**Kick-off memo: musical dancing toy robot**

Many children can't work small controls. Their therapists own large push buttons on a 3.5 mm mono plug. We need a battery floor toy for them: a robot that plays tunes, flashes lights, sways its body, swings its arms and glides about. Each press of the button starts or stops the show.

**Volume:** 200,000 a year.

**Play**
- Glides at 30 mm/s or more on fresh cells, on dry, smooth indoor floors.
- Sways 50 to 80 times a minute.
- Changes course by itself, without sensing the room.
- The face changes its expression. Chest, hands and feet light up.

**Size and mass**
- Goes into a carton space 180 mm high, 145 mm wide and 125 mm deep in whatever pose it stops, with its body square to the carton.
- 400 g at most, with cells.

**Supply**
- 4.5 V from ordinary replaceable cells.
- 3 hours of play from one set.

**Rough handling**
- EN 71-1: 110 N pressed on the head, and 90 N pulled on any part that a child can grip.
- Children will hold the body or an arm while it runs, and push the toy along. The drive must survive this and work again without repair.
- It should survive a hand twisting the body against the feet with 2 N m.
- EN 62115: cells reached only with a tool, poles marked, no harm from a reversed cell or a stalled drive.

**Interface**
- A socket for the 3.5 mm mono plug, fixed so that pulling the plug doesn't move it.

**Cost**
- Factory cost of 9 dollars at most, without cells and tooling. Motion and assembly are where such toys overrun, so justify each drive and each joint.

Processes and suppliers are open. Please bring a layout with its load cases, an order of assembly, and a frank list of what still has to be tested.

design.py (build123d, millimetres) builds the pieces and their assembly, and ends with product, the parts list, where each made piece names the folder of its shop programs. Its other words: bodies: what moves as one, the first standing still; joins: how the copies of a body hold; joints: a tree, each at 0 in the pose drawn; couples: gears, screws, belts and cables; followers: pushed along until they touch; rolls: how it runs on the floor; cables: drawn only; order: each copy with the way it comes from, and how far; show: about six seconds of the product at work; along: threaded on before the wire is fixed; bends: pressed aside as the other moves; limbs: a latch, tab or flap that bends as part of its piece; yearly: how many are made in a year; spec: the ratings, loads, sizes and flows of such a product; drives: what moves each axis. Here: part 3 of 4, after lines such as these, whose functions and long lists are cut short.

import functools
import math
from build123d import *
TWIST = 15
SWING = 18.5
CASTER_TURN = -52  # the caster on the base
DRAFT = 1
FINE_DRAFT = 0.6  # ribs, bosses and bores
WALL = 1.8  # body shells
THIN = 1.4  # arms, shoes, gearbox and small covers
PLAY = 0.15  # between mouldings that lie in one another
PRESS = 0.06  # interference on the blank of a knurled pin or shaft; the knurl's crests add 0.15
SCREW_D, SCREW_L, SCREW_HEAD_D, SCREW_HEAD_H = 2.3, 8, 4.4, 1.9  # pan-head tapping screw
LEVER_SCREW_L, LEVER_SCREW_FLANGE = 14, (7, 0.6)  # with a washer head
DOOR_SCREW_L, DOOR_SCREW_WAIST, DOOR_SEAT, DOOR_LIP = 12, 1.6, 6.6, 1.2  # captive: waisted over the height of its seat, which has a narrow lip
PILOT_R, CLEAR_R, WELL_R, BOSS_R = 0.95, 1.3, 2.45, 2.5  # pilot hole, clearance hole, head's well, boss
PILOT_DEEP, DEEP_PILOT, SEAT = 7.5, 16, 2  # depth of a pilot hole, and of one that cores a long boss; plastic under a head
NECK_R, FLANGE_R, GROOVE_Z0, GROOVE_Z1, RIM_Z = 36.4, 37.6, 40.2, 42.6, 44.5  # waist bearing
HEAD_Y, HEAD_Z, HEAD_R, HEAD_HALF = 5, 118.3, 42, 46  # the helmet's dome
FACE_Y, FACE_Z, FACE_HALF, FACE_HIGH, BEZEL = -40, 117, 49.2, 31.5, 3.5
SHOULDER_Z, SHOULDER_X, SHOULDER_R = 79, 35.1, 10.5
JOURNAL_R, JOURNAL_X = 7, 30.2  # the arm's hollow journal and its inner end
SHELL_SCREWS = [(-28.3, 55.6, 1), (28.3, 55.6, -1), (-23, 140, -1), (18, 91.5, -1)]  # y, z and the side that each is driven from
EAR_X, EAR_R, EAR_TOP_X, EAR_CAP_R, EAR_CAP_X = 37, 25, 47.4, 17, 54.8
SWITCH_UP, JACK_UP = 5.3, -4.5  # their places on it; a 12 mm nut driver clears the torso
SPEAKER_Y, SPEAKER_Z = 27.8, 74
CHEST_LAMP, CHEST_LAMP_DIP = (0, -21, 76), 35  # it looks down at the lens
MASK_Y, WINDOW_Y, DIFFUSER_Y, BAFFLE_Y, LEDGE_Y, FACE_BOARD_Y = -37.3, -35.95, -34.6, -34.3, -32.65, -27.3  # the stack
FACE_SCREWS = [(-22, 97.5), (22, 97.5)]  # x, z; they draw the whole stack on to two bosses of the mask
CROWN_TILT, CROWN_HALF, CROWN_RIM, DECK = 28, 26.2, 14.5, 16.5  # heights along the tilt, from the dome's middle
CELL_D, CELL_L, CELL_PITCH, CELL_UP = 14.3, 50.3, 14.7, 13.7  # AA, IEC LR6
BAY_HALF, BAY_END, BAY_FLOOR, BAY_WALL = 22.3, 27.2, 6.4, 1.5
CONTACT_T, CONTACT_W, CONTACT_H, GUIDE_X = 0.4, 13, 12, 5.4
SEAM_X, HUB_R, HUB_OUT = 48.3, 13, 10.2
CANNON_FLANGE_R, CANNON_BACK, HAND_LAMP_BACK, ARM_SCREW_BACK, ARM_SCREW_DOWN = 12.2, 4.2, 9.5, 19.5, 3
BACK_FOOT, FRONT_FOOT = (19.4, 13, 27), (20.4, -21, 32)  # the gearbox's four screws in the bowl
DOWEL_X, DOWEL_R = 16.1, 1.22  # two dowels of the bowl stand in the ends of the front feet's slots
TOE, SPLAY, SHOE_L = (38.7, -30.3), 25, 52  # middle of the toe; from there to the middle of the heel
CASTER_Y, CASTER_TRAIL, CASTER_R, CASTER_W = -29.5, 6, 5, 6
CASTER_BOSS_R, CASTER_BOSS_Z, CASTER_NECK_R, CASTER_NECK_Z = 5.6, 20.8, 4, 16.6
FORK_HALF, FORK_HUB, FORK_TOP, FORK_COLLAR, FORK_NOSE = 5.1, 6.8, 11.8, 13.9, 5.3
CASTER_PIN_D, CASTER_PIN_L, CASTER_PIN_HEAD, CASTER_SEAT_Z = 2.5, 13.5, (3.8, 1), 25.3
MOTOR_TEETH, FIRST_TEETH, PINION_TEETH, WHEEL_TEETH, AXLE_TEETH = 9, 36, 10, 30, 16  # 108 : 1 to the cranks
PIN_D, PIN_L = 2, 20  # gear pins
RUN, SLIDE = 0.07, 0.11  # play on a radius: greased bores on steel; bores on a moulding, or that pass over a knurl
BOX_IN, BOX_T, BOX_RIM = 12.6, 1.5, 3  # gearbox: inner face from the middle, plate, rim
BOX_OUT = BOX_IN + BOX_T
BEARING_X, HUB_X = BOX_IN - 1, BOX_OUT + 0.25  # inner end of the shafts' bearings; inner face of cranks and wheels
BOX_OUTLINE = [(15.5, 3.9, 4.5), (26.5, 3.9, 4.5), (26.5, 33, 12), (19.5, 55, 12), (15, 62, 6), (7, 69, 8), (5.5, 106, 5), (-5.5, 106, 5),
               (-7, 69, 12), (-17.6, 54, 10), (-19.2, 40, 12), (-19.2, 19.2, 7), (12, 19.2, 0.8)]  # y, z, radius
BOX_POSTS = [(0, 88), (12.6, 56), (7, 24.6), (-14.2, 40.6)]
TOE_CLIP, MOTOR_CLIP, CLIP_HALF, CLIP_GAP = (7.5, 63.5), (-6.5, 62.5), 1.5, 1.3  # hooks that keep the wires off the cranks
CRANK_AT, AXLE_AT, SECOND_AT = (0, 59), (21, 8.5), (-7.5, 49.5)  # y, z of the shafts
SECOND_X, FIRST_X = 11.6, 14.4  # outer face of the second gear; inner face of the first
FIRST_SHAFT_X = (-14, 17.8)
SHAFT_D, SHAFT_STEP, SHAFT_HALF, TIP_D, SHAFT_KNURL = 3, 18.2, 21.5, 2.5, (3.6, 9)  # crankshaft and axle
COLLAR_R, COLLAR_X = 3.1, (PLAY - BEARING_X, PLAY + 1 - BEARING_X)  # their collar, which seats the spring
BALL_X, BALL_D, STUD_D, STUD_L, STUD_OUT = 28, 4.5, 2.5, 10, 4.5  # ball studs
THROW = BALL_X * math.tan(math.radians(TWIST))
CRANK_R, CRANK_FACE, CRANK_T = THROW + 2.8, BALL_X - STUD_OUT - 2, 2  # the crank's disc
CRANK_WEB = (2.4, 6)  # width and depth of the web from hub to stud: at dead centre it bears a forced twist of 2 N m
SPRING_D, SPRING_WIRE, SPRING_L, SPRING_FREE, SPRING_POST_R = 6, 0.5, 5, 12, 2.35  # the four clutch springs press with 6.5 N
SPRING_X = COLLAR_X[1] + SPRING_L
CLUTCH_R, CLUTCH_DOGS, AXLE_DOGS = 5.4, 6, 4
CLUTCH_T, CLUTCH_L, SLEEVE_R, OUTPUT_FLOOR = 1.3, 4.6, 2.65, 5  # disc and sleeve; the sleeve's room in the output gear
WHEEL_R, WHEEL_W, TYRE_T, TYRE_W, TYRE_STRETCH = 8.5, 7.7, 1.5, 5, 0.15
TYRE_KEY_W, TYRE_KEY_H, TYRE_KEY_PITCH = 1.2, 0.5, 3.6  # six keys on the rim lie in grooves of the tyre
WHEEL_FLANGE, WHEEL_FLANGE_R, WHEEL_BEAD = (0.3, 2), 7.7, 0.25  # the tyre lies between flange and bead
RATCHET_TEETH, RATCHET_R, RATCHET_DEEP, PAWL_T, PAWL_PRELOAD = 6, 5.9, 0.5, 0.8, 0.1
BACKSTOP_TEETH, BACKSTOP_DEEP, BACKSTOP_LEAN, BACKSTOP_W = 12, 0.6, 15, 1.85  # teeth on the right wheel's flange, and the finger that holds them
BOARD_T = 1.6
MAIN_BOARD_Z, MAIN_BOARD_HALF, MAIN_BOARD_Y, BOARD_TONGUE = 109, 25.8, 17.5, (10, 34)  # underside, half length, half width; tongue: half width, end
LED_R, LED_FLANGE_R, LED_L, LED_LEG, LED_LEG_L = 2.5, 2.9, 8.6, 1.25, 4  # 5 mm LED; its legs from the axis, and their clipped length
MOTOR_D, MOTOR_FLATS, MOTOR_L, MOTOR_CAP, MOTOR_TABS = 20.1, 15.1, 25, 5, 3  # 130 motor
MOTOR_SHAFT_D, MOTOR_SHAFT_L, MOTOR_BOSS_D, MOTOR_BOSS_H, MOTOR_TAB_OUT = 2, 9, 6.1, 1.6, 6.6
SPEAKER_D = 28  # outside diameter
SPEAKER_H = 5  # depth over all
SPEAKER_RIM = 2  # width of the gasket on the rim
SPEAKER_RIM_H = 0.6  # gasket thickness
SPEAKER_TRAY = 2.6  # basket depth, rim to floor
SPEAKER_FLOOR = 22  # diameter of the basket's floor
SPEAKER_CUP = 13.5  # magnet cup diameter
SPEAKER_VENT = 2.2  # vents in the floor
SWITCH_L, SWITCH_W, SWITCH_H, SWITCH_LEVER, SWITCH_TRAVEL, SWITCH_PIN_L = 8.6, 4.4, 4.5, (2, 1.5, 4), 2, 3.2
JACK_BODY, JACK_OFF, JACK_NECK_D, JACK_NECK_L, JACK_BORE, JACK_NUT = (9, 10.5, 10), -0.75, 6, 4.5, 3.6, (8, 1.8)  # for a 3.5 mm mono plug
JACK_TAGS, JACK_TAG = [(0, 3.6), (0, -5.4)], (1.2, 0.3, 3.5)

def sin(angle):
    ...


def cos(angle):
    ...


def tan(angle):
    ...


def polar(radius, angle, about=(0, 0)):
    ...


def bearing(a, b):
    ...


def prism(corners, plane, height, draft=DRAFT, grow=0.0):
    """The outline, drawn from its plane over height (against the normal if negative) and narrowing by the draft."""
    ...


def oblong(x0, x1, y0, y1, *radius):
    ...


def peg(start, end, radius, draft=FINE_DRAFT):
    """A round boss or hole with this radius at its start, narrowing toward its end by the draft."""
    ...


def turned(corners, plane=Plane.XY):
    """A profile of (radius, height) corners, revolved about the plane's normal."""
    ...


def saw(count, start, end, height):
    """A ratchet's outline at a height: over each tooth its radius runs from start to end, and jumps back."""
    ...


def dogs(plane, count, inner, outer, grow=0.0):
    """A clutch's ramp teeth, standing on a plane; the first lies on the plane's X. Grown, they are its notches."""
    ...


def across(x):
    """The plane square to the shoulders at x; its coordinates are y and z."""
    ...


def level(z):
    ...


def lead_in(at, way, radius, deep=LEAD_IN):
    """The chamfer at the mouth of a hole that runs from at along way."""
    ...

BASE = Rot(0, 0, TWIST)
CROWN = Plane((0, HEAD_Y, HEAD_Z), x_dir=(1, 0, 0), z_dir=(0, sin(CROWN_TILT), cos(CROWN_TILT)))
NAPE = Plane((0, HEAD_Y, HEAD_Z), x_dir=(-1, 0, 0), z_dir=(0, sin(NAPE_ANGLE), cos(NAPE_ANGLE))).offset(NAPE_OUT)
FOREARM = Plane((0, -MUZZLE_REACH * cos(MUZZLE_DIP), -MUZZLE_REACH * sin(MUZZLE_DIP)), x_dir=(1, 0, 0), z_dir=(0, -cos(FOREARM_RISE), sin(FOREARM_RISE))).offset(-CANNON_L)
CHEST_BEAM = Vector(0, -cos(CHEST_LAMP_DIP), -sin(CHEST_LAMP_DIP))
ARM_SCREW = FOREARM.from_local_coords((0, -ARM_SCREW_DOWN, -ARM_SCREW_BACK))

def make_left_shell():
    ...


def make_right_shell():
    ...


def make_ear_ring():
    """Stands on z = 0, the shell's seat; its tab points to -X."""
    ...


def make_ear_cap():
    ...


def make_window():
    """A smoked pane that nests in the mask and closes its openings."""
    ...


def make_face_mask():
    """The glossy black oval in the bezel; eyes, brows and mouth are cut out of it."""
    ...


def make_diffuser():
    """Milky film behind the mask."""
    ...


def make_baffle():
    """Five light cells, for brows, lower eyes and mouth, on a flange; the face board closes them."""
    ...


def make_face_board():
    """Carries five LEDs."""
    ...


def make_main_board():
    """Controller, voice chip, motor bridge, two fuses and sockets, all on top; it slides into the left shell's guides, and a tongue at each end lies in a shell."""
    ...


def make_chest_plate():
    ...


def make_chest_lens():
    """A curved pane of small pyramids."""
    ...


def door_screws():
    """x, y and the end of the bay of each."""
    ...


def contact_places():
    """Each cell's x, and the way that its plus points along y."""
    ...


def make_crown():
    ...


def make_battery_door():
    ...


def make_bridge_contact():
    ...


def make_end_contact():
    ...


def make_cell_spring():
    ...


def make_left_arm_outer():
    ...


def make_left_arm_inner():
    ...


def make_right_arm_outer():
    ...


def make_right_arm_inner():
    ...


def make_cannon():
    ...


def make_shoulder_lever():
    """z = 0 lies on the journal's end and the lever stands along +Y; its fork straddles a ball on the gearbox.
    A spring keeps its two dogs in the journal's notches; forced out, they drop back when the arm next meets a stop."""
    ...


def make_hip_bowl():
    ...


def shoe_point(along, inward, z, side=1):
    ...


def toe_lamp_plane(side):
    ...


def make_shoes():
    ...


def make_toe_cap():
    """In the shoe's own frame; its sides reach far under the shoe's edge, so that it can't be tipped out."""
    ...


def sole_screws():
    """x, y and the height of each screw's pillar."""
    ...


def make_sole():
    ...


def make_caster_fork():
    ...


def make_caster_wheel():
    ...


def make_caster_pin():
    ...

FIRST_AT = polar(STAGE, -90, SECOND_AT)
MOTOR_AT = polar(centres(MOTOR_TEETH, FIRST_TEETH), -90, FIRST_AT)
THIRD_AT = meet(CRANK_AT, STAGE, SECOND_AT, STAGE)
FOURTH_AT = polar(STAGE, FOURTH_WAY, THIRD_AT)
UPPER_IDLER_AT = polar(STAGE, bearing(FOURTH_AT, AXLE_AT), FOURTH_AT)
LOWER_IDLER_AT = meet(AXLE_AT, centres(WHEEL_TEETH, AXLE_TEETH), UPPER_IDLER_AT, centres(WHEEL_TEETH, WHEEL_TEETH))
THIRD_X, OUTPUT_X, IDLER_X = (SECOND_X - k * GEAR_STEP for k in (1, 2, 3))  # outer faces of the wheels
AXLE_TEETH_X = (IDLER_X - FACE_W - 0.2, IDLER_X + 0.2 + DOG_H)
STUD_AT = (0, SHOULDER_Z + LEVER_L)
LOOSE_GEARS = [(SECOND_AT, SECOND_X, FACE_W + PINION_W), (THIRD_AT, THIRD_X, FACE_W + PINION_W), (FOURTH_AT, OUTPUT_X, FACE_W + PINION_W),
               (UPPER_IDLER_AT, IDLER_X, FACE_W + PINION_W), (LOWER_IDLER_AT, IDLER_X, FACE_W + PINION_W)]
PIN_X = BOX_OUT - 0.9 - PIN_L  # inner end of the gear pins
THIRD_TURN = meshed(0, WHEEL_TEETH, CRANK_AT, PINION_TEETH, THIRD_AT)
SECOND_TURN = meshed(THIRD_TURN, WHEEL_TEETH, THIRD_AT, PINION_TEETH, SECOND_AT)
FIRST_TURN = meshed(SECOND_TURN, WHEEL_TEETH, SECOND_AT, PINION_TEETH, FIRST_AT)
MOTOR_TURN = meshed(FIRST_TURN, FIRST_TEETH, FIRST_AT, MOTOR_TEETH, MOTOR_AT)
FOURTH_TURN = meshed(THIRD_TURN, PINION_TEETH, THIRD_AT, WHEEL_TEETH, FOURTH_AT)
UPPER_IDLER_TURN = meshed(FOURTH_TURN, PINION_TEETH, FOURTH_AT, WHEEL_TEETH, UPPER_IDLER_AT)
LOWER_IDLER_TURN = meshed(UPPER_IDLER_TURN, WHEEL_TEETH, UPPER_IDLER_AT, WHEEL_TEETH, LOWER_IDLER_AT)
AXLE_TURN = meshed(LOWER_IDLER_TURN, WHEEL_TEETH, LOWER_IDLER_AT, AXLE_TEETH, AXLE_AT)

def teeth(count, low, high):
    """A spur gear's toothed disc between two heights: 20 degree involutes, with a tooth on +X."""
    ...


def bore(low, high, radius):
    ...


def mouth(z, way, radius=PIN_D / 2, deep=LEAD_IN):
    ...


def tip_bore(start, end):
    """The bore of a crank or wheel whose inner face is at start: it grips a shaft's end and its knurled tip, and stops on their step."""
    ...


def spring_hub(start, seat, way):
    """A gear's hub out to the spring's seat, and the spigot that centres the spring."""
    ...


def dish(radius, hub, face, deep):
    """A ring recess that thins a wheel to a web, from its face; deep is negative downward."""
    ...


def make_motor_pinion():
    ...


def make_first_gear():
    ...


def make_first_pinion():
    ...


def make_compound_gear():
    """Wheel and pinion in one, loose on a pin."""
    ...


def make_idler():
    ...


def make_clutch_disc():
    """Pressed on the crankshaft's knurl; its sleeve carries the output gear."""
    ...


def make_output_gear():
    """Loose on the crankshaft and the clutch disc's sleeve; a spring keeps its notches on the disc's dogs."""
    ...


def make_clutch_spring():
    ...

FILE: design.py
def make_crank():
    """z is the distance from the gearbox's middle; the ball stud stands on +X."""
    top, back, (wide, deep) = BALL_X - STUD_OUT, CRANK_FACE - CRANK_T, CRANK_WEB
    with BuildPart() as crank:
        add(turned([(0, HUB_X), (3.3, HUB_X), (3.4, back), (CRANK_R, back), (CRANK_R, CRANK_FACE), (0, CRANK_FACE)]))
        for start, end in ((CRANK_FACE, top), (back, top - deep)):  # the stud's boss and the web, on both faces
            add(peg((THROW, 0, start), (THROW, 0, end), 2.7))
            add(prism(oblong(TIP_D / 2 + 0.4, THROW, -wide / 2, wide / 2), level(start), end - start, FINE_DRAFT))
        add(peg((THROW, 0, top - deep), (THROW, 0, top), (STUD_D - PRESS) / 2, 0), mode=Mode.SUBTRACT)
        add([*tip_bore(HUB_X, top), lead_in((THROW, 0, top), (0, 0, -1), STUD_D / 2 - PRESS / 2)], mode=Mode.SUBTRACT)
    return crank.part


def ball_stud_profile():
    radius, shank = BALL_D / 2, STUD_D / 2
    neck = -math.sqrt(radius ** 2 - shank ** 2)
    return [(0, -STUD_L), (shank - 0.25, -STUD_L), (shank, 0.25 - STUD_L), (shank, neck)]


def make_ball_stud():
    """The ball's middle is the origin; the shank's end is knurled."""
    with BuildPart() as stud:
        with BuildSketch(Plane.XZ):
            with BuildLine():
                shank = Polyline((0, BALL_D / 2), *ball_stud_profile())
                ThreePointArc(shank @ 1, (BALL_D / 2, 0), (0, BALL_D / 2))
            make_face()
        revolve(axis=Axis.Z)
    return stud.part


def pin_profile(length):
    return [(0, 0), (PIN_D / 2 - 0.25, 0), (PIN_D / 2, 0.25), (PIN_D / 2, length - 0.25), (PIN_D / 2 - 0.25, length), (0, length)]


def make_gear_pin():
    with BuildPart() as pin:
        add(turned(pin_profile(PIN_L)))
    return pin.part


def make_first_shaft():
    with BuildPart() as shaft:  # knurled under gear and pinion
        add(turned(pin_profile(FIRST_SHAFT_X[1] - FIRST_SHAFT_X[0])))
    return shaft.part


def shaft_end(way):
    """The profile of one end of an output shaft, from the axis over the tip to the step."""
    tip, body = TIP_D / 2, SHAFT_D / 2
    return [(r, way * z) for r, z in ((0, SHAFT_HALF), (tip - 0.25, SHAFT_HALF), (tip, SHAFT_HALF - 0.25), (tip, SHAFT_STEP), (body - 0.08, SHAFT_STEP), (body, SHAFT_STEP - 0.15))]


def output_shaft_profile():
    low, high = COLLAR_X
    return [*shaft_end(-1), (SHAFT_D / 2, low), (COLLAR_R, low), (COLLAR_R, high), (SHAFT_D / 2, high), *shaft_end(1)[::-1]]


def make_output_shaft():
    """Crankshaft and wheel axle; knurled at both tips and under the clutch."""
    with BuildPart() as shaft:
        add(turned(output_shaft_profile()))
    return shaft.part


def make_axle_gear():
    """z is the distance from the gearbox's middle. Loose on the axle; a spring keeps its dogs in the axle clutch."""
    low, high = AXLE_TEETH_X
    with BuildPart() as gear:
        add(teeth(AXLE_TEETH, low, high))
        add(spring_hub(low, SPRING_X, -1))
        add(dogs(level(high), AXLE_DOGS, SHAFT_D / 2 - 0.2, COLLAR_R - 0.1))
        add(bore(SPRING_X - 3, high + 1, SHAFT_D / 2 + SLIDE), mode=Mode.SUBTRACT)
    return gear.part


def make_axle_clutch():
    """A notched bush, pressed on the axle's knurl; it and the collar locate the axle between the plates."""
    length = BEARING_X - PLAY - AXLE_TEETH_X[1]
    with BuildPart() as bush:
        add(peg((0, 0, 0), (0, 0, length), COLLAR_R + 0.1))
        add(dogs(Plane.XY, AXLE_DOGS, SHAFT_D / 2 - 0.2, COLLAR_R + 0.5, 0.04), mode=Mode.SUBTRACT)
        add([bore(0, length, (SHAFT_D - PRESS) / 2), mouth(0, 1, SHAFT_D / 2, 0.15)], mode=Mode.SUBTRACT)
    return bush.part


def tyre_keys(low, high):
    """Three bars across the rim, whose ends stand out of the tyre's seat; they lie along X, the way that the mould's slides draw."""
    with BuildPart() as keys:
        with BuildSketch(level(low)):
            with GridLocations(0, TYRE_KEY_PITCH, 1, 3):
                Rectangle(2 * WHEEL_R, TYRE_KEY_W)
            Circle(WHEEL_R - TYRE_T + TYRE_KEY_H, mode=Mode.INTERSECT)
        extrude(amount=high - low)
    return keys.part


def wheel_rim():
    """A wheel without its flange: the thrust collar, and the tyre's seat with its keys and bead."""
    seat, (low, high) = WHEEL_R - TYRE_T, WHEEL_FLANGE
    bead = [(seat + WHEEL_BEAD, high + TYRE_W + 0.2), (seat + WHEEL_BEAD, WHEEL_W - 0.3), (seat - 0.1, WHEEL_W)]
    return turned([(0, 0), (2.9, 0), (3, low), (seat, low), (seat, high + TYRE_W), *bead, (0, WHEEL_W)]) + tyre_keys(high, high + TYRE_W - 0.3)


def make_drive_wheel():
    with BuildPart() as wheel:
        add([wheel_rim(), bore(*WHEEL_FLANGE, WHEEL_FLANGE_R)])
        add(dish(RATCHET_R - 0.2, 2.8, WHEEL_W, WHEEL_FLANGE[0] + THIN - WHEEL_W), mode=Mode.SUBTRACT)
        add(tip_bore(0, WHEEL_W), mode=Mode.SUBTRACT)
    return wheel.part


def make_ratchet_wheel():
    """Loose on the axle. The pawl drives the teeth in its rim forward; the backstop holds those on its flange when the axle runs backward."""
    (low, high), web = WHEEL_FLANGE, WHEEL_FLANGE[0] + THIN
    with BuildPart() as wheel:
        add(wheel_rim())
        extrude(saw(BACKSTOP_TEETH, WHEEL_FLANGE_R - BACKSTOP_DEEP, WHEEL_FLANGE_R, low), amount=high - low, dir=(0, 0, 1))
        extrude(saw(RATCHET_TEETH, RATCHET_R, RATCHET_R - RATCHET_DEEP, web), amount=WHEEL_W, dir=(0, 0, 1), mode=Mode.SUBTRACT)
        add(peg((0, 0, web), (0, 0, SHAFT_STEP - HUB_X - PLAY), 2.9))
        add([bore(0, WHEEL_W, SHAFT_D / 2 + RUN), mouth(0, 1, SHAFT_D / 2 + RUN)], mode=Mode.SUBTRACT)
    return wheel.part


def make_pawl():
    """A hub on the axle's knurled tip with two curved spring arms; their ends push the ratchet's teeth."""
    length, tip = SHAFT_HALF - SHAFT_STEP, RATCHET_R + PAWL_PRELOAD
    with BuildPart() as pawl:
        with BuildSketch():
            Circle(SLEEVE_R)
            for turn in (0, 180):
                with BuildLine():
                    outer = ThreePointArc(polar(tip, turn + 0.5), polar(4.8, turn + 60), polar(4.5, turn + 136))
                    inner = ThreePointArc(polar(4.5 - PAWL_T, turn + 114), polar(4.8 - PAWL_T, turn + 60), polar(tip - PAWL_T - 0.1, turn + 0.5))
                    Polyline(outer @ 1, polar(2.4, turn + 156), polar(2.4, turn + 114), inner @ 0)
                    Line(inner @ 1, outer @ 0)
                make_face()
        extrude(amount=length)
        add([bore(0, length, (TIP_D - PRESS) / 2), mouth(0, 1, TIP_D / 2, 0.1)], mode=Mode.SUBTRACT)
    return pawl.part


def make_tyre():
    inside = WHEEL_R - TYRE_T - TYRE_STRETCH
    with BuildPart() as tyre:  # stretched on its rim and keyed to it
        add(turned([(inside, 0), (WHEEL_R, 0, 0.8), (WHEEL_R, TYRE_W, 0.8), (inside, TYRE_W)]))
        add(tyre_keys(0, TYRE_W), mode=Mode.SUBTRACT)
    return tyre.part


# ================================================================ gearbox halves: x is the distance from the gearbox's middle
def clip_places(side):
    return [TOE_CLIP] if side > 0 else [TOE_CLIP, MOTOR_CLIP]


def clip_frame(side, at):
    """At a wire clip on a plate's outer face: x runs away from the crankshaft, y out of the plate."""
    away = math.copysign(1, at[0])
    return Plane((side * BOX_OUT, *at), x_dir=(0, away, 0), z_dir=(0, 0, -away * side))


def clip_hook(side, at):
    half, gap = CLIP_HALF, CLIP_GAP
    section = [(half, 0), (half + 1.3, 0), (half + 1.25, gap + 1.1, 0.6), (0.2 - half, gap + 1.1), (0.2 - half, gap - 0.5), (0.7 - half, gap), (half, gap)]
    return prism(section, clip_frame(side, at).offset(-half), 2 * half, 0)

def clip_window(side, at):
    """The room under a clip's hook, and the window through the plate behind it."""
    half, gap = CLIP_HALF, CLIP_GAP
    return prism(oblong(-half, half, -BOX_T - 1, gap), clip_frame(side, at).offset(-half - 0.1), 2 * half + 0.2, 0) - clip_hook(side, at)


def backstop_ends():
    """Tip and root of the backstop's inner face."""
    y, z = polar(WHEEL_FLANGE_R - BACKSTOP_DEEP + 0.02, 180, AXLE_AT)
    top = BOX_OUTLINE[-1][1]
    return (y, z), (y - (top - z) * tan(BACKSTOP_LEAN), top)


def backstop_outline():
    tip, (y, z) = backstop_ends()
    return [tip, (y, z, 0.4), (y + 1, z + 0.3), (y + 1, z + 2.2, 0.5), (y - 2, z + 2.2, 0.5), (y - 2, z + 0.1), (y - PAWL_T - 0.05, z, 0.4), (tip[0] - PAWL_T - 0.03, tip[1])]


def backstop_relief():
    """The step that sets the finger off the plate's face."""
    return prism(backstop_outline(), across(-BOX_OUT), BOX_OUT - HUB_X, 0).split(level(BOX_OUTLINE[-1][1]), Keep.BOTTOM)


def backstop():
    """A spring finger that hangs from a pad on the right plate and rests on the ratchet wheel's flange."""
    return prism(backstop_outline(), across(-BOX_OUT), -BACKSTOP_W, 0) - backstop_relief()


def box_foot(side, at, slot_end):
    """A tab on the plate's outer face that lies on a boss of the bowl; the slot for its screw is open outward."""
    x, y, z = at
    tab = prism(oblong(y - 3.4, y + 3.4, z - 0.08, z + SEAT + 0.08, 0.4), across(side * BOX_OUT), side * (x + 3 - BOX_OUT), FINE_DRAFT)
    slot = [(x + 5, y - CLEAR_R - 0.1), (x + 5, y + CLEAR_R + 0.1), (slot_end, y + CLEAR_R, 1.2), (slot_end, y - CLEAR_R, 1.2)]
    return tab - prism([(side * a, *rest) for a, *rest in slot], level(z - 1), 4, 0)


def box_plate(side):
    """A side plate with its rim, bearings, two feet, wire clips and the boss for the shoulder's ball stud."""
    def rod(at, start, end, radius, draft=FINE_DRAFT):
        return peg((side * start, *at), (side * end, *at), radius, draft)

    (_, y, z), top = FRONT_FOOT, BALL_X - STUD_OUT
    with BuildPart() as plate:
        add(prism(BOX_OUTLINE, across(side * BOX_OUT), -side * (BOX_T + BOX_RIM)))
        add(prism(BOX_OUTLINE, across(side * BOX_IN), -side * BOX_RIM, -DRAFT, -1.25), mode=Mode.SUBTRACT)
        add([rod(STUD_AT, BOX_OUT, top, 2.9), rod(CRANK_AT, BOX_IN, BEARING_X, 2.8), rod(AXLE_AT, BOX_IN, BEARING_X, 2.35)])
        add([clip_window(side, at) for at in clip_places(side)], mode=Mode.SUBTRACT)
        add([clip_hook(side, at) for at in clip_places(side)])
        ear = [(y + 2.6, z - 4), (y + 2.6, z + SEAT + 4), (y - 3.8, z + SEAT + 0.8, 1), (y - 3.8, z - 0.8, 1)]  # carries the front foot
        add(prism(ear, across(side * BOX_OUT), -side * SEAT))
        add([box_foot(side, BACK_FOOT, BACK_FOOT[0] - CLEAR_R), box_foot(side, FRONT_FOOT, DOWEL_X - DOWEL_R - 0.1)])
        add([rod(STUD_AT, top, BALL_X - STUD_L, (STUD_D - PRESS) / 2, 0), rod(STUD_AT, BOX_IN, BALL_X - STUD_L - 1.2, 1.4),
             rod(CRANK_AT, BEARING_X, BOX_OUT, SHAFT_D / 2 + RUN, 0), rod(AXLE_AT, BEARING_X, BOX_OUT, SHAFT_D / 2 + RUN, 0),
             rod(FIRST_AT, BOX_IN, BOX_OUT, PIN_D / 2 + RUN + 0.02, 0), rod(MOTOR_AT, BOX_IN, BOX_OUT, MOTOR_BOSS_D / 2 + RUN, 0)], mode=Mode.SUBTRACT)
        mouths = [(BEARING_X, CRANK_AT, SHAFT_D), (BEARING_X, AXLE_AT, SHAFT_D), (BOX_IN, FIRST_AT, PIN_D), (BOX_IN, MOTOR_AT, MOTOR_BOSS_D)]
        add([lead_in((side * x, *at), (side, 0, 0), size / 2) for x, at, size in mouths], mode=Mode.SUBTRACT)
        add(lead_in((side * top, *STUD_AT), (-side, 0, 0), STUD_D / 2 - PRESS / 2), mode=Mode.SUBTRACT)
    return plate.part


def make_gearbox_left():
    """The plate on the gears' side, with the four spacing posts and the bosses that take the gears' thrust."""
    with BuildPart() as half:
        add(box_plate(1))
        add([peg((BOX_IN, *at), (-BOX_IN, *at), BOSS_R + 0.1) for at in BOX_POSTS])
        add([peg((face + PLAY, *at), (BOX_IN, *at), 2.2, -FINE_DRAFT) for at, face, _ in (LOOSE_GEARS[0], LOOSE_GEARS[-1])])
        for (passing, _, _), (at, face, _) in zip(LOOSE_GEARS, LOOSE_GEARS[1:-1]):  # half bosses, where the wheel before passes close to the pin
            plane = Plane((face + PLAY, *at), x_dir=(0, *polar(1, bearing(passing, at))), z_dir=(1, 0, 0))
            add(prism([(0, -2.3), (2.3, -2.3, 2.2), (2.3, 2.3, 2.2), (0, 2.3)], plane, BOX_IN - face, -FINE_DRAFT))
        add([peg((-BOX_IN, *at), (PILOT_DEEP - BOX_IN, *at), PILOT_R) for at in BOX_POSTS], mode=Mode.SUBTRACT)
        add([peg((BOX_OUT, *at), (PILOT_DEEP + 1.2 - BOX_IN, *at), 1.3) for at in BOX_POSTS], mode=Mode.SUBTRACT)
        add([peg((PIN_X + PIN_L + 0.05, *at), (0, *at), PIN_D / 2 + 0.02, -FINE_DRAFT) for at, _, _ in LOOSE_GEARS], mode=Mode.SUBTRACT)
        add([lead_in((face + PLAY, *at), (1, 0, 0), PIN_D / 2) for at, face, _ in LOOSE_GEARS], mode=Mode.SUBTRACT)
    return half.part


def make_gearbox_right():
    """The plate behind the motor, with the long bosses for the gear pins, and the backstop."""
    y, z = MOTOR_AT
    with BuildPart() as half:
        add([box_plate(-1), backstop()])
        add([peg((face - length - 0.15, *at), (-BOX_IN, *at), 2.1, -FINE_DRAFT) for at, face, length in LOOSE_GEARS])
        add([peg((-BOX_IN, *at), (1.5 - BOX_IN, *at), BOSS_R + 1.1, 0) for at in BOX_POSTS])  # sockets for the posts
        add(prism(oblong(y - 3.5, y + 3.5, z + MOTOR_FLATS / 2 + 0.05, z + MOTOR_FLATS / 2 + 1.2), across(-BOX_IN), BOX_RIM + 4, FINE_DRAFT))  # keeps the motor from turning
        add([peg((-BOX_IN, *at), (2 - BOX_IN, *at), BOSS_R - 0.08, 0) for at in BOX_POSTS], mode=Mode.SUBTRACT)
        add([peg((-BOX_OUT, *at), (-BOX_IN, *at), CLEAR_R, 0) for at in BOX_POSTS], mode=Mode.SUBTRACT)
        add([peg((PIN_X, *at), (face, *at), PIN_D / 2 + 0.02, -FINE_DRAFT) for at, face, _ in LOOSE_GEARS], mode=Mode.SUBTRACT)
        add([lead_in((face - length - 0.15, *at), (-1, 0, 0), PIN_D / 2) for at, face, length in LOOSE_GEARS], mode=Mode.SUBTRACT)
        add([lead_in((1.5 - BOX_IN, *at), (-1, 0, 0), BOSS_R - 0.08) for at in BOX_POSTS], mode=Mode.SUBTRACT)
        add([peg((-BOX_OUT, *at), (PIN_X - 1.2, *at), 1.1) for at, _, _ in LOOSE_GEARS], mode=Mode.SUBTRACT)
        add([peg((-BOX_OUT, y + side * MOTOR_TAB_OUT, z), (-BOX_IN, y + side * MOTOR_TAB_OUT, z), 1.6, 0) for side in (1, -1)], mode=Mode.SUBTRACT)
    return half.part


# ================================================================ bought parts
def tapping_screw(length, neck=(), flange=(SCREW_HEAD_D, 0)):
    """A cross-recessed pan head, on a flange if one is given; neck: the corners of a waist under the head."""
    wide, thick = flange
    head = [(wide / 2, 0), *[(wide / 2, thick), (SCREW_HEAD_D / 2, thick)] * bool(thick), (SCREW_HEAD_D / 2, thick + 1.1), (1.45, thick + SCREW_HEAD_H), (0, thick + SCREW_HEAD_H)]
    with BuildPart() as screw:
        add(turned([(0, -length), (0.25, -length), (SCREW_D / 2, 1.85 - length), *(neck or [(SCREW_D / 2, 0)]), *head]))
        with Locations((0, 0, thick + SCREW_HEAD_H)):
            Box(2.3, 0.5, 2, mode=Mode.SUBTRACT)
            Box(0.5, 2.3, 2, mode=Mode.SUBTRACT)
    return screw.part


def make_screw():
    return tapping_screw(SCREW_L)


def make_lever_screw():
    return tapping_screw(LEVER_SCREW_L, flange=LEVER_SCREW_FLANGE)


def make_door_screw():
    return tapping_screw(DOOR_SCREW_L, [(SCREW_D / 2, -DOOR_SEAT), (DOOR_SCREW_WAIST / 2, -DOOR_SEAT), (DOOR_SCREW_WAIST / 2, 0)])


def make_cell():
    with BuildPart() as cell:
        add(turned([(0, 0), (CELL_D / 2, 0, 0.5), (CELL_D / 2, CELL_L - 1.2, 0.5), (2.55, CELL_L - 1.2), (2.55, CELL_L), (0, CELL_L)]))
    return cell.part


def make_led():
    with BuildPart() as led:
        add(turned([(0, 0), (LED_FLANGE_R, 0), (LED_FLANGE_R, 1), (LED_R, 1), (LED_R, LED_L, LED_R - 0.1), (0, LED_L)]))
        with Locations((LED_LEG, 0, -LED_LEG_L / 2), (-LED_LEG, 0, -LED_LEG_L / 2)):
            Box(0.5, 0.5, LED_LEG_L)
    return led.part


def make_motor():
    with BuildPart() as motor:
        for width, top, length in ((MOTOR_D, 0, MOTOR_L - MOTOR_CAP), (MOTOR_D - 1, MOTOR_CAP - MOTOR_L, MOTOR_CAP)):  # can and end cap
            with BuildSketch(level(top)):
                Circle(width / 2)
                Rectangle(width + 1, MOTOR_FLATS + width - MOTOR_D, mode=Mode.INTERSECT)
            extrude(amount=-length)
        fillet(motor.faces().sort_by(Axis.Z)[-1].edges(), 0.9)
        add([bore(0, MOTOR_BOSS_H, MOTOR_BOSS_D / 2), bore(-MOTOR_L - MOTOR_TABS / 2, -MOTOR_L, MOTOR_BOSS_D / 2)])
        add(bore(-MOTOR_BOSS_H - 1, MOTOR_BOSS_H, MOTOR_SHAFT_D / 2 + 0.02), mode=Mode.SUBTRACT)
        with Locations((MOTOR_TAB_OUT, 0, -MOTOR_L - MOTOR_TABS / 2), (-MOTOR_TAB_OUT, 0, -MOTOR_L - MOTOR_TABS / 2)):
            Box(0.4, 2, MOTOR_TABS)
    return motor.part


def make_motor_shaft():
    with BuildPart() as shaft:
        add(bore(-MOTOR_BOSS_H - 0.9, MOTOR_SHAFT_L, MOTOR_SHAFT_D / 2))
        chamfer(shaft.edges().group_by(Axis.Z)[-1], 0.2)
    return shaft.part


def make_speaker_basket():
    a, b, g = SPEAKER_D / 2 - SPEAKER_RIM - 0.8, SPEAKER_FLOOR / 2, -SPEAKER_RIM_H
    with BuildPart() as basket:
        with BuildSketch(Plane.XZ):  # 0.5 mm sheet, pressed to a tray with a flat rim
            with BuildLine():
                Polyline((0, -SPEAKER_TRAY), (b, -SPEAKER_TRAY), (a, g), (SPEAKER_D / 2, g), (SPEAKER_D / 2, g - 0.5), (a + 0.5, g - 0.5), (b + 0.4, -SPEAKER_TRAY - 0.5), (0, -SPEAKER_TRAY - 0.5), close=True)
            make_face()
        revolve(axis=Axis.Z)
        with PolarLocations((SPEAKER_CUP + SPEAKER_FLOOR) / 4, 6):
            Cylinder(SPEAKER_VENT / 2, 100, mode=Mode.SUBTRACT)
        with Locations((0, 0, -SPEAKER_H)):
            Cylinder(SPEAKER_CUP / 2, SPEAKER_H - SPEAKER_TRAY, align=(Align.CENTER, Align.CENTER, Align.MIN))  # the magnet in its cup
        fillet(basket.edges().group_by(Axis.Z)[0], 0.5)
    return basket.part


def make_speaker_cone():
    a, g, c = SPEAKER_D / 2 - SPEAKER_RIM, -SPEAKER_RIM_H, SPEAKER_CUP * 0.36
    roll, low = 0.07 * SPEAKER_D, -SPEAKER_TRAY + 0.6
    with BuildPart() as cone:
        with BuildSketch(Plane.XZ):  # rim, roll, cone and dome: one curve drawn twice, 0.25 mm apart
            with BuildLine():
                for up in (0, 0.25):
                    Line((a - 0.02, g + up), (a - 0.8, g + up))
                    ThreePointArc((a - 0.8, g + up), (a - 0.8 - roll / 2, g + up + 0.1 * roll), (a - 0.8 - roll, g + up))
                    Line((a - 0.8 - roll, g + up), (c, low + up))
                    ThreePointArc((c, low + up), (c / 2, low + up + 0.19 * c), (0, low + up + 0.25 * c))
                Line((a - 0.02, g), (a - 0.02, g + 0.25))
                Line((0, low + 0.25 * c), (0, low + 0.25 * c + 0.25))
            make_face()
        revolve(axis=Axis.Z)
    return cone.part


def make_speaker_gasket():
    with BuildPart() as gasket:
        Cylinder(SPEAKER_D / 2, SPEAKER_RIM_H, align=(Align.CENTER, Align.CENTER, Align.MAX))
        Cylinder(SPEAKER_D / 2 - SPEAKER_RIM, SPEAKER_RIM_H, align=(Align.CENTER, Align.CENTER, Align.MAX), mode=Mode.SUBTRACT)
    return gasket.part


def make_speaker_terminals():
    wide = (SPEAKER_FLOOR - SPEAKER_CUP) / 2 - 0.6
    with BuildPart() as terminals:
        with Locations((0, -(SPEAKER_FLOOR + SPEAKER_CUP) / 4, -SPEAKER_TRAY - 0.5)):
            Box(SPEAKER_CUP * 0.38, wide, 0.6, align=(Align.CENTER, Align.CENTER, Align.MAX))
        with Locations((-SPEAKER_CUP * 0.1, -(SPEAKER_FLOOR + SPEAKER_CUP) / 4, -SPEAKER_TRAY - 1.1), (SPEAKER_CUP * 0.1, -(SPEAKER_FLOOR + SPEAKER_CUP) / 4, -SPEAKER_TRAY - 1.1)):
            Cylinder(min(wide, SPEAKER_CUP * 0.2) * 0.4, 0.2, align=(Align.CENTER, Align.CENTER, Align.MAX))  # solder
    return terminals.part


def make_switch():
    with BuildPart() as switch:
        with Locations((0, 0, SWITCH_H / 2)):
            Box(SWITCH_L, SWITCH_W, SWITCH_H)
        with Locations((0, 0, SWITCH_H)):
            Box(SWITCH_LEVER[0] + SWITCH_TRAVEL + 0.2, SWITCH_LEVER[1] + 0.2, 2, mode=Mode.SUBTRACT)
        with GridLocations(SWITCH_TRAVEL, 0, 3, 1):
            Box(0.6, 0.4, SWITCH_PIN_L, align=(Align.CENTER, Align.CENTER, Align.MAX))
        with GridLocations(SWITCH_L - 0.4, 0, 2, 1):
            Box(0.3, 1.1, 3, align=(Align.CENTER, Align.CENTER, Align.MAX))
    return switch.part


def make_switch_lever():
    with BuildPart() as lever:
        with Locations((-SWITCH_TRAVEL / 2, 0, SWITCH_H - 0.95)):
            Box(*SWITCH_LEVER[:2], SWITCH_LEVER[2] + 0.95, align=(Align.CENTER, Align.CENTER, Align.MIN))
    return lever.part


def make_socket():
    with BuildPart() as socket:
        with Locations((0, JACK_OFF, -JACK_BODY[2] / 2)):
            Box(*JACK_BODY)
        chamfer(socket.edges().filter_by(Axis.Z), 0.5)
        add(bore(0, JACK_NECK_L, JACK_NECK_D / 2))
        add(bore(0.5 - JACK_BODY[2], JACK_NECK_L, JACK_BORE / 2), mode=Mode.SUBTRACT)
        with Locations(*[(x, y, -JACK_BODY[2] - JACK_TAG[2] / 2) for x, y in JACK_TAGS]):
            Box(*JACK_TAG)
    return socket.part


def make_socket_nut():
    with BuildPart() as nut:
        with BuildSketch():
            RegularPolygon(JACK_NUT[0] / 2, 6, major_radius=False)
            Circle(JACK_NECK_D / 2, mode=Mode.SUBTRACT)
        extrude(amount=JACK_NUT[1])
    return nut.part


# ================================================================ places
def on_shaft(x, at, turn=0, way=1):
    """A piece on a cross shaft of the base: its origin at x, its Z along X or against it."""
    return BASE * Location(Plane((x, *at), x_dir=(0, cos(turn), sin(turn)), z_dir=(way, 0, 0)))


def pointing(at, way, frame=Location()):
    return frame * Location(Plane(at, z_dir=way))


def shoulder(side):
    return Pos(side * SEAM_X, 0, SHOULDER_Z) * Rot(-side * SWING, 0, 0)


def on_journal(side, inward):
    """A piece on an arm's axis, so far inside the journal's end, with its Z toward the robot's middle."""
    return pointing((side * (JOURNAL_X - SEAM_X - inward), 0, 0), (-side, 0, 0), shoulder(side))


def ear(side):
    return Location(Plane((side * EAR_X, HEAD_Y, HEAD_Z), x_dir=(0, 0, -1), z_dir=(side, 0, 0)))


def contact(x, end):
    """A contact against the front (-1) or back (1) wall of the cells' bay."""
    return Location(CROWN) * Location(Plane((x, end * (BAY_END - 0.02), BAY_FLOOR), x_dir=(end, 0, 0), z_dir=(0, -end, 0)))


def shoe_place(side):
    return BASE * Location(Plane(shoe_point(0, 0, 0, side), x_dir=(-side * sin(SPLAY), cos(SPLAY), 0), z_dir=(0, 0, 1)))


CASTER = BASE * Pos(0, CASTER_Y, 0) * Rot(0, 0, CASTER_TURN)
SPEAKER = Location(Plane((0, SPEAKER_Y, SPEAKER_Z), x_dir=(1, 0, 0), z_dir=(0, 1, 0)))
CHEST_LED = Location(Plane(CHEST_LAMP, x_dir=(1, 0, 0), z_dir=CHEST_BEAM))
SWITCH = Location(NAPE) * Pos(0, SWITCH_UP, -WALL - SWITCH_H - 0.05)
SOCKET = Location(NAPE) * Pos(0, JACK_UP, -WALL - 0.08) * Rot(0, 0, 180)
CELL_END = BAY_END - 0.02 - CONTACT_T
RATCHET_TURN = 181  # a tooth stands just under the backstop's tip
SIDES = (1, -1)

if __name__ == "__main__":
    screw, led, stud, pin, cell, cell_spring = make_screw(), make_led(), make_ball_stud(), make_gear_pin(), make_cell(), make_cell_spring()
    ear_ring, ear_cap, cannon, lever, toe_cap, caster_pin = make_ear_ring(), make_ear_cap(), make_cannon(), make_shoulder_lever(), make_toe_cap(), make_caster_pin()
    compound, idler, crank, shaft, tyre, bridge, end_contact = make_compound_gear(), make_idler(), make_crank(), make_output_shaft(), make_tyre(), make_bridge_contact(), make_end_contact()
    spring, lever_screw, door_screw = make_clutch_spring(), make_lever_screw(), make_door_screw()
    assembly = Compound(children=[
        BASE * make_hip_bowl(),  # Hip bowl-1
        BASE * make_shoes(),  # Shoes-1
        BASE * make_sole(),  # Sole-1
        *[shoe_place(s) * toe_cap for s in SIDES],  # Toe cap
        CASTER * make_caster_fork(),  # Caster fork-1
        pointing((0, CASTER_TRAIL, CASTER_R), (1, 0, 0), CASTER) * make_caster_wheel(),  # Caster wheel-1
        CASTER * Pos(0, 0, CASTER_SEAT_Z + PLAY) * caster_pin,  # Caster pin-1
        pointing((-FORK_HUB, CASTER_TRAIL, CASTER_R), (-1, 0, 0), CASTER) * caster_pin,  # Caster pin-2
        BASE * make_gearbox_left(),  # Gearbox left-1
        BASE * make_gearbox_right(),  # Gearbox right-1
        on_shaft(MOTOR_L / 2, MOTOR_AT) * make_motor(),  # Motor-1
        on_shaft(MOTOR_L / 2, MOTOR_AT) * make_motor_shaft(),  # Motor shaft-1
        on_shaft(FIRST_X, MOTOR_AT, MOTOR_TURN) * make_motor_pinion(),  # Motor pinion-1
        on_shaft(FIRST_SHAFT_X[0], FIRST_AT) * make_first_shaft(),  # First shaft-1
        on_shaft(FIRST_X - 0.15, FIRST_AT, FIRST_TURN) * make_first_gear(),  # First gear-1
        on_shaft(BOX_IN - 0.15, FIRST_AT, FIRST_TURN, -1) * make_first_pinion(),  # First pinion-1
        *[on_shaft(PIN_X, at) * pin for at, _, _ in LOOSE_GEARS],  # Gear pin
        on_shaft(SECOND_X, SECOND_AT, SECOND_TURN, -1) * compound,  # Compound gear-1
        on_shaft(THIRD_X, THIRD_AT, THIRD_TURN, -1) * compound,  # Compound gear-2
        on_shaft(OUTPUT_X, FOURTH_AT, FOURTH_TURN, -1) * compound,  # Compound gear-3
        on_shaft(IDLER_X, UPPER_IDLER_AT, UPPER_IDLER_TURN, -1) * idler,  # Idler-1
        on_shaft(IDLER_X, LOWER_IDLER_AT, LOWER_IDLER_TURN, -1) * idler,  # Idler-2
        on_shaft(0, CRANK_AT) * shaft,  # Output shaft-1
        on_shaft(OUTPUT_X, CRANK_AT, 0, -1) * make_clutch_disc(),  # Clutch disc-1
        on_shaft(OUTPUT_X, CRANK_AT, 0, -1) * make_output_gear(),  # Output gear-1
        *[on_shaft(COLLAR_X[1], at) * spring for at in (CRANK_AT, AXLE_AT)],  # Clutch spring
        *[on_journal(s, SEAT) * spring for s in SIDES],  # Clutch spring
        *[on_shaft(0, CRANK_AT, 90 + 90 * s, s) * crank for s in SIDES],  # Crank
        *[on_shaft(s * BALL_X, (-s * THROW, CRANK_AT[1]), 0, s) * stud for s in SIDES],  # Ball stud
        *[on_shaft(s * BALL_X, STUD_AT, 0, s) * stud for s in SIDES],  # Ball stud
        on_shaft(0, AXLE_AT, AXLE_TURN) * make_axle_gear(),  # Axle gear-1
        on_shaft(0, AXLE_AT, AXLE_TURN) * shaft,  # Output shaft-2
        on_shaft(AXLE_TEETH_X[1], AXLE_AT, AXLE_TURN) * make_axle_clutch(),  # Axle clutch-1
        on_shaft(HUB_X, AXLE_AT) * make_drive_wheel(),  # Drive wheel-1
        on_shaft(-HUB_X, AXLE_AT, RATCHET_TURN, -1) * make_ratchet_wheel(),  # Ratchet wheel-1
        on_shaft(-SHAFT_STEP, AXLE_AT, RATCHET_TURN, -1) * make_pawl(),  # Pawl-1
        *[on_shaft(s * (HUB_X + WHEEL_FLANGE[1]), AXLE_AT, turn, s) * tyre for s, turn in zip(SIDES, (0, RATCHET_TURN))],  # Tyre
        Pos() * make_left_shell(),  # Left shell-1
        Pos() * make_right_shell(),  # Right shell-1
        *[ear(s) * ear_ring for s in SIDES],  # Ear ring
        *[ear(s) * ear_cap for s in SIDES],  # Ear cap
        Pos() * make_window(),  # Window-1
        Pos() * make_face_mask(),  # Face mask-1
        Pos(0, BAFFLE_Y, FACE_Z) * Rot(90, 0, 0) * make_diffuser(),  # Diffuser-1
        Pos() * make_baffle(),  # Baffle-1
        Pos(0, FACE_BOARD_Y + BOARD_T, FACE_Z) * Rot(90, 0, 0) * make_face_board(),  # Face board-1
        Pos(0, 0, MAIN_BOARD_Z) * make_main_board(),  # Main board-1
        Pos() * make_chest_plate(),  # Chest plate-1
        Pos() * make_chest_lens(),  # Chest lens-1
        Location(CROWN) * make_crown(),  # Crown-1
        Location(CROWN) * make_battery_door(),  # Battery door-1
        *[contact(s * CELL_PITCH, s) * end_contact for s in SIDES],  # End contact
        *[contact(-s * CELL_PITCH / 2, s) * bridge for s in SIDES],  # Bridge contact
        *[pointing((x, -way * CELL_END, CELL_UP), (0, way, 0), Location(CROWN)) * cell_spring for x, way in contact_places()],  # Cell spring
        *[pointing((x, way * (CELL_END - CELL_L), CELL_UP), (0, way, 0), Location(CROWN)) * cell for x, way in contact_places()],  # Cell
        SPEAKER * make_speaker_basket(),  # Speaker basket-1
        SPEAKER * make_speaker_cone(),  # Speaker cone-1
        SPEAKER * make_speaker_gasket(),  # Speaker gasket-1
        SPEAKER * make_speaker_terminals(),  # Speaker terminals-1
        SWITCH * make_switch(),  # Switch-1
        SWITCH * make_switch_lever(),  # Switch lever-1
        SOCKET * make_socket(),  # Socket-1
        SOCKET * Pos(0, 0, WALL + 0.04) * make_socket_nut(),  # Socket nut-1
        shoulder(1) * make_left_arm_outer(),  # Left arm outer-1
        shoulder(1) * make_left_arm_inner(),  # Left arm inner-1
        shoulder(-1) * make_right_arm_outer(),  # Right arm outer-1
        shoulder(-1) * make_right_arm_inner(),  # Right arm inner-1
        *[shoulder(s) * Location(FOREARM) * cannon for s in SIDES],  # Cannon
        *[shoulder(s) * Location(Plane((s * (JOURNAL_X - SEAM_X), 0, 0), x_dir=(0, s, 0), z_dir=(s, 0, 0))) * lever for s in SIDES],  # Shoulder lever
        *[shoulder(s) * Location(FOREARM.offset(-HAND_LAMP_BACK)) * led for s in SIDES],  # LED
        *[BASE * Location(Plane(toe_lamp_plane(s).origin, x_dir=toe_lamp_plane(s).y_dir, z_dir=toe_lamp_plane(s).x_dir)) * led for s in SIDES],  # LED
        CHEST_LED * led,  # LED-5
        *[pointing((-BOX_OUT, *at), (-1, 0, 0), BASE) * screw for at in BOX_POSTS],  # Gearbox screw
        *[BASE * Pos(s * x, y, z + SEAT + 0.04) * screw for x, y, z in (BACK_FOOT, FRONT_FOOT) for s in SIDES],  # Foot screw
        *[pointing((x, y, z - SEAT), (0, 0, -1), BASE) * screw for x, y, z in sole_screws()],  # Sole screw
        *[pointing((s * (1 + THIN), y, z), (s, 0, 0)) * screw for y, z, s in SHELL_SCREWS],  # Shell screw
        *[ear(s) * pointing((0, 0, -WALL), (0, 0, -1)) * screw for s in SIDES],  # Ear screw
        *[pointing((x, FACE_BOARD_Y + BOARD_T, z), (0, 1, 0)) * screw for x, z in FACE_SCREWS],  # Face screw
        *[Location(CROWN) * Pos(x, y, DECK + DOOR_SEAT) * door_screw for x, y, _ in door_screws()],  # Door screw
        *[pointing((-s * (1 + THIN), ARM_SCREW.Y, ARM_SCREW.Z), (-s, 0, 0), shoulder(s)) * screw for s in SIDES],  # Arm screw
        *[on_journal(s, SEAT + SPRING_L) * lever_screw for s in SIDES],  # Lever screw
    ])


# ================================================================ product
BLUE, TURQUOISE, RED, WHITE, NATURAL = "#0f35b0 plastic", "#22c3dc plastic", "#bb1428 plastic", "#efe9e0 plastic", "#f2f0e8 plastic"
ACETAL, WIRE_STEEL = "acetal (POM)", "cold-heading steel C10C"
MADE = [
    ("Hip bowl", "ABS", RED), ("Shoes", "ABS", TURQUOISE), ("Sole", "ABS", TURQUOISE), ("Toe cap", "PC", "#96142d translucent plastic"),
    ("Caster fork", ACETAL, "white plastic"), ("Caster wheel", "PA6", "white plastic"), ("Caster pin", WIRE_STEEL, "nickel"),
    ("Gearbox left", ACETAL, "#e8e2c8 plastic"), ("Gearbox right", ACETAL, "#e8e2c8 plastic"),
    ("Motor pinion", "PA6", NATURAL), ("First gear", ACETAL, NATURAL), ("First pinion", "PA6", NATURAL), ("Compound gear", ACETAL, NATURAL), ("Idler", ACETAL, NATURAL),
    ("Output gear", "PA6", NATURAL), ("Clutch disc", ACETAL, NATURAL), ("Axle gear", "PA6", NATURAL), ("Axle clutch", ACETAL, NATURAL), ("Crank", "PA6", NATURAL),
    ("First shaft", WIRE_STEEL, "nickel"), ("Gear pin", WIRE_STEEL, "nickel"), ("Output shaft", WIRE_STEEL, "nickel"), ("Ball stud", WIRE_STEEL, "nickel"),
    ("Clutch spring", "spring steel", "steel"), ("Drive wheel", "PA6", NATURAL), ("Ratchet wheel", "PA6", NATURAL), ("Pawl", ACETAL, NATURAL), ("Tyre", "TPE", "black rubber"),
    ("Left shell", "ABS", BLUE), ("Right shell", "ABS", BLUE), ("Ear ring", "ABS", "#4a4e5c plastic"), ("Ear cap", "ABS", BLUE),
    ("Window", "PC", "#77779c clear"), ("Face mask", "ABS", "#050508 plastic"), ("Diffuser", "PET", "#7e7ea6 plastic"), ("Baffle", "ABS", "white plastic"),
    ("Face board", "FR4", "green"), ("Main board", "FR4", "green"), ("Chest plate", "ABS", TURQUOISE), ("Chest lens", "PC", "#1436b4 translucent plastic"),
    ("Crown", "ABS", BLUE), ("Battery door", "ABS", BLUE), ("End contact", "brass C260", "nickel"), ("Bridge contact", "brass C260", "nickel"), ("Cell spring", "spring steel", "nickel"),
    ("Left arm outer", "ABS", WHITE), ("Left arm inner", "ABS", WHITE), ("Right arm outer", "ABS", WHITE), ("Right arm inner", "ABS", WHITE),
    ("Cannon", "PC", "#1f8fe6 translucent plastic"), ("Shoulder lever", ACETAL, NATURAL),
]
MOTOR_130, SLIDE_SWITCH = "small brushed DC motor 130, 6 V, 12500 rpm, knurled shaft", "slide switch SPDT, 8.6 x 4.4, 2 mm travel, lever 4"
LOUDSPEAKER, JACK = "small loudspeaker 28 x 5, 8 ohm, 0.5 W", "jack socket for a 3.5 mm mono plug, M6 x 0.5 neck, 2 solder tags"

pieces = {name: {"folder": name.lower().replace(" ", "_"), "material": material, "finish": finish} for name, material, finish in MADE}
pieces["Pawl"]["flexible"] = True
pieces |= {f"{name} screw": {"bought": "TAPPING 2.3x8"} for name in ("Gearbox", "Foot", "Sole", "Shell", "Ear", "Face", "Arm")}
pieces |= {
    "Lever screw": {"bought": "tapping screw 2.3 x 14 with a washer head of 7", "material": "steel", "finish": "zinc steel", "grams": 0.8,
                    "threads": [{"male": True, "d": SCREW_D, "pitch": -1, "from": [0, 0, 0], "to": [0, 0, -LEVER_SCREW_L]}]},
    "Door screw": {"bought": "captive tapping screw 2.3 x 12 with a waisted shank", "material": "steel", "finish": "zinc steel", "grams": 0.4,
                   "threads": [{"male": True, "d": SCREW_D, "pitch": -1, "from": [0, 0, -DOOR_SEAT], "to": [0, 0, -DOOR_SCREW_L]}]},
    "Motor": {"bought": MOTOR_130, "material": "steel", "finish": "zinc steel", "grams": 16.6},
    "Motor shaft": {"bought": MOTOR_130, "material": "steel", "finish": "steel", "grams": 0.27},
    "Speaker basket": {"bought": LOUDSPEAKER, "material": "zinc steel", "finish": "zinc steel", "grams": 5.2},
    "Speaker cone": {"bought": LOUDSPEAKER, "material": "paper or polyester film", "finish": "black", "grams": 0.16, "flexible": True},
    "Speaker gasket": {"bought": LOUDSPEAKER, "material": "grey board", "finish": "grey", "grams": 0.08},
    "Speaker terminals": {"bought": LOUDSPEAKER, "material": "epoxy board with solder pads", "finish": "green", "grams": 0.03},
    "Switch": {"bought": SLIDE_SWITCH, "material": "zinc steel", "finish": "zinc steel", "grams": 0.37},
    "Switch lever": {"bought": SLIDE_SWITCH, "material": "pom", "finish": "black plastic", "grams": 0.04},
    "Socket": {"bought": JACK, "material": "pa6, glass-filled, with brass neck and tags", "finish": "black plastic", "grams": 1.2,
               "threads": [{"male": True, "d": JACK_NECK_D, "pitch": 0.5, "from": [0, 0, 0], "to": [0, 0, JACK_NECK_L]}]},
    "Socket nut": {"bought": "panel nut M6 x 0.5, 8 across flats", "material": "brass, nickel-plated", "finish": "nickel", "grams": 0.42,
                   "threads": [{"male": False, "d": JACK_NECK_D, "pitch": 0.5, "from": [0, 0, 0], "to": [0, 0, JACK_NUT[1]]}]},
    "Cell": {"bought": "CELL AA"},
    "LED": {"bought": "LED 5"},
}


# ---------------------------------------------------------------- bodies and joints
def xyz(point, frame=Location()):
    return [round(v, 3) for v in (frame * Pos(point)).position]


def heading(way, frame=Location()):
    return [round(v, 4) for v in ((frame * Pos(way)).position - frame.position).normalized()]


def copies(name, count, first=1):
    return [f"{name}-{k}" for k in range(first, first + count)]


def cross_shaft(name, at, moves=None):
    return {"name": name, "type": "hinge", "on": "base", "moves": moves or name, "at": xyz((0, *at), BASE), "axis": LEFT}


def mesh(follows, drive, teeth_follows, teeth_drive, between):
    return {"follows": follows, "drive": drive, "ratio": -teeth_drive / teeth_follows, "between": between}


UP, DOWN, PLUS_X, MINUS_X, FRONT, BACK = [0, 0, 1], [0, 0, -1], [1, 0, 0], [-1, 0, 0], [0, -1, 0], [0, 1, 0]
LEFT, RIGHT, AHEAD = heading(PLUS_X, BASE), heading(MINUS_X, BASE), heading(FRONT, BASE)
OFF_CROWN, OFF_NAPE = heading(UP, Location(CROWN)), heading(UP, Location(NAPE))
ARMS = {1: "left", -1: "right"}
SPEAKER_PARTS = [f"Speaker {part}-1" for part in ("basket", "cone", "gasket", "terminals")]

bodies = {
    "base": ["Hip bowl-1", "Shoes-1", "Sole-1", "Gearbox left-1", "Gearbox right-1", "Motor-1"],
    "rotor": ["Motor shaft-1", "Motor pinion-1"],
    "first shaft": ["First shaft-1", "First gear-1", "First pinion-1"],
    "second gear": ["Compound gear-1"],
    "third gear": ["Compound gear-2"],
    "crankshaft": ["Output shaft-1", "Clutch disc-1", "Output gear-1", "Clutch spring-1", *copies("Crank", 2), *copies("Ball stud", 2)],
    "fourth gear": ["Compound gear-3"],
    "upper idler": ["Idler-1"],
    "lower idler": ["Idler-2"],
    "axle": ["Output shaft-2", "Axle gear-1", "Axle clutch-1", "Clutch spring-2", "Drive wheel-1", "Tyre-1", "Pawl-1"],
    "ratchet wheel": ["Ratchet wheel-1", "Tyre-2"],
    "caster": ["Caster fork-1", *copies("Caster pin", 2)],
    "caster wheel": ["Caster wheel-1"],
    "upper body": ["Left shell-1", "Right shell-1", *copies("Shell screw", 4), *copies("Ear ring", 2), *copies("Ear cap", 2), *copies("Ear screw", 2), "Face mask-1", "Window-1", "Diffuser-1",
                   "Baffle-1", "Face board-1", *copies("Face screw", 2), "Main board-1", "Chest plate-1", "Chest lens-1", "LED-5", "Crown-1", "Battery door-1", *copies("Door screw", 2),
                   *copies("End contact", 2), *copies("Bridge contact", 2), *copies("Cell spring", 3), *copies("Cell", 3), *SPEAKER_PARTS, "Switch-1", "Socket-1", "Socket nut-1"],
    "switch lever": ["Switch lever-1"],
    **{f"{hand} arm": [f"{hand.title()} arm outer-1", f"{hand.title()} arm inner-1", f"Clutch spring-{k + 2}", *[f"{name}-{k}" for name in ("Cannon", "LED", "Arm screw", "Shoulder lever", "Lever screw")]]
       for k, hand in enumerate(ARMS.values(), 1)},
}
joins = [
    ["Ball stud-1", "Crank-1", "press"], ["Ball stud-2", "Crank-2", "press"], ["Ball stud-3", "Gearbox left-1", "press"], ["Ball stud-4", "Gearbox right-1", "press"],
    ["Motor pinion-1", "Motor shaft-1", "press"], ["First gear-1", "First shaft-1", "press"], ["First pinion-1", "First shaft-1", "press"],
    *[[hub, "Output shaft-1", "press"] for hub in ("Clutch disc-1", "Crank-1", "Crank-2")],
    *[[hub, "Output shaft-2", "press"] for hub in ("Axle clutch-1", "Drive wheel-1", "Pawl-1")],
    ["Tyre-1", "Drive wheel-1", "press"], ["Tyre-2", "Ratchet wheel-1", "press"],  # stretched on over the keys, between flange and bead
    *[[pin, "Caster fork-1", "press"] for pin in copies("Caster pin", 2)],
    ["Chest plate-1", "Left shell-1", "snap"], ["Chest plate-1", "Right shell-1", "snap"],
    *[[contact, "Crown-1", "snap"] for contact in copies("End contact", 2) + copies("Bridge contact", 2)],
    ["Cell spring-1", "Bridge contact-1", "solder"], ["Cell spring-2", "Bridge contact-2", "solder"], ["Cell spring-3", "End contact-1", "solder"],
]
joints = [
    cross_shaft("crank", CRANK_AT, "crankshaft"), cross_shaft("third gear", THIRD_AT), cross_shaft("second gear", SECOND_AT), cross_shaft("first shaft", FIRST_AT), cross_shaft("rotor", MOTOR_AT),
    cross_shaft("fourth gear", FOURTH_AT), cross_shaft("upper idler", UPPER_IDLER_AT), cross_shaft("lower idler", LOWER_IDLER_AT), cross_shaft("axle", AXLE_AT),
    cross_shaft("ratchet", AXLE_AT, "ratchet wheel") | {"on": "axle"},
    {"name": "caster swivel", "type": "hinge", "on": "base", "moves": "caster", "at": xyz((0, 0, CASTER_NECK_Z), CASTER), "axis": UP},
    {"name": "caster wheel", "type": "hinge", "on": "caster", "moves": "caster wheel", "at": xyz((0, CASTER_TRAIL, CASTER_R), CASTER), "axis": heading(PLUS_X, CASTER)},
    # the cranks set these three ranges; the stops lie 1 and 2.5 degrees beyond them and meet only when a hand forces the joint
    {"name": "waist", "type": "hinge", "on": "base", "moves": "upper body", "at": [0, 0, GROOVE_Z0], "axis": UP, "range": [0, 2 * TWIST]},
    *[{"name": f"{hand} shoulder", "type": "hinge", "on": "upper body", "moves": f"{hand} arm", "at": [side * SHOULDER_X, 0, SHOULDER_Z], "axis": PLUS_X, "range": sorted([0, 2 * side * SWING])}
      for side, hand in ARMS.items()],
    {"name": "switch", "type": "slide", "on": "upper body", "moves": "switch lever", "at": xyz((0, SWITCH_UP, 0), Location(NAPE)), "axis": MINUS_X, "range": [0, SWITCH_TRAVEL],
     "holds_by": ["Switch-1", "Switch lever-1"]},
]
AXLE_RATIO = PINION_TEETH / AXLE_TEETH  # turns of the axle to one of the cranks
couples = [
    mesh("third gear", "crank", PINION_TEETH, WHEEL_TEETH, ["Compound gear-2", "Output gear-1"]),
    mesh("second gear", "third gear", PINION_TEETH, WHEEL_TEETH, ["Compound gear-1", "Compound gear-2"]),
    mesh("first shaft", "second gear", PINION_TEETH, WHEEL_TEETH, ["First pinion-1", "Compound gear-1"]),
    mesh("rotor", "first shaft", MOTOR_TEETH, FIRST_TEETH, ["Motor pinion-1", "First gear-1"]),
    mesh("fourth gear", "third gear", WHEEL_TEETH, PINION_TEETH, ["Compound gear-3", "Compound gear-2"]),
    mesh("upper idler", "fourth gear", WHEEL_TEETH, PINION_TEETH, ["Idler-1", "Compound gear-3"]),
    mesh("lower idler", "upper idler", WHEEL_TEETH, WHEEL_TEETH, ["Idler-2", "Idler-1"]),
    mesh("axle", "lower idler", AXLE_TEETH, WHEEL_TEETH, ["Axle gear-1", "Idler-2"]),
]
followers = [
    {"joint": "waist", "between": ["Left shell-1", "Ball stud-1"], "pushed": True},
    {"joint": "left shoulder", "between": ["Shoulder lever-1", "Ball stud-3"], "pushed": True},
    {"joint": "right shoulder", "between": ["Shoulder lever-2", "Ball stud-4"], "pushed": True},
    {"joint": "backstop", "between": ["backstop", "Ratchet wheel-1"], "toward": -1},
]
FINGER_TIP, FINGER_ROOT = backstop_ends()
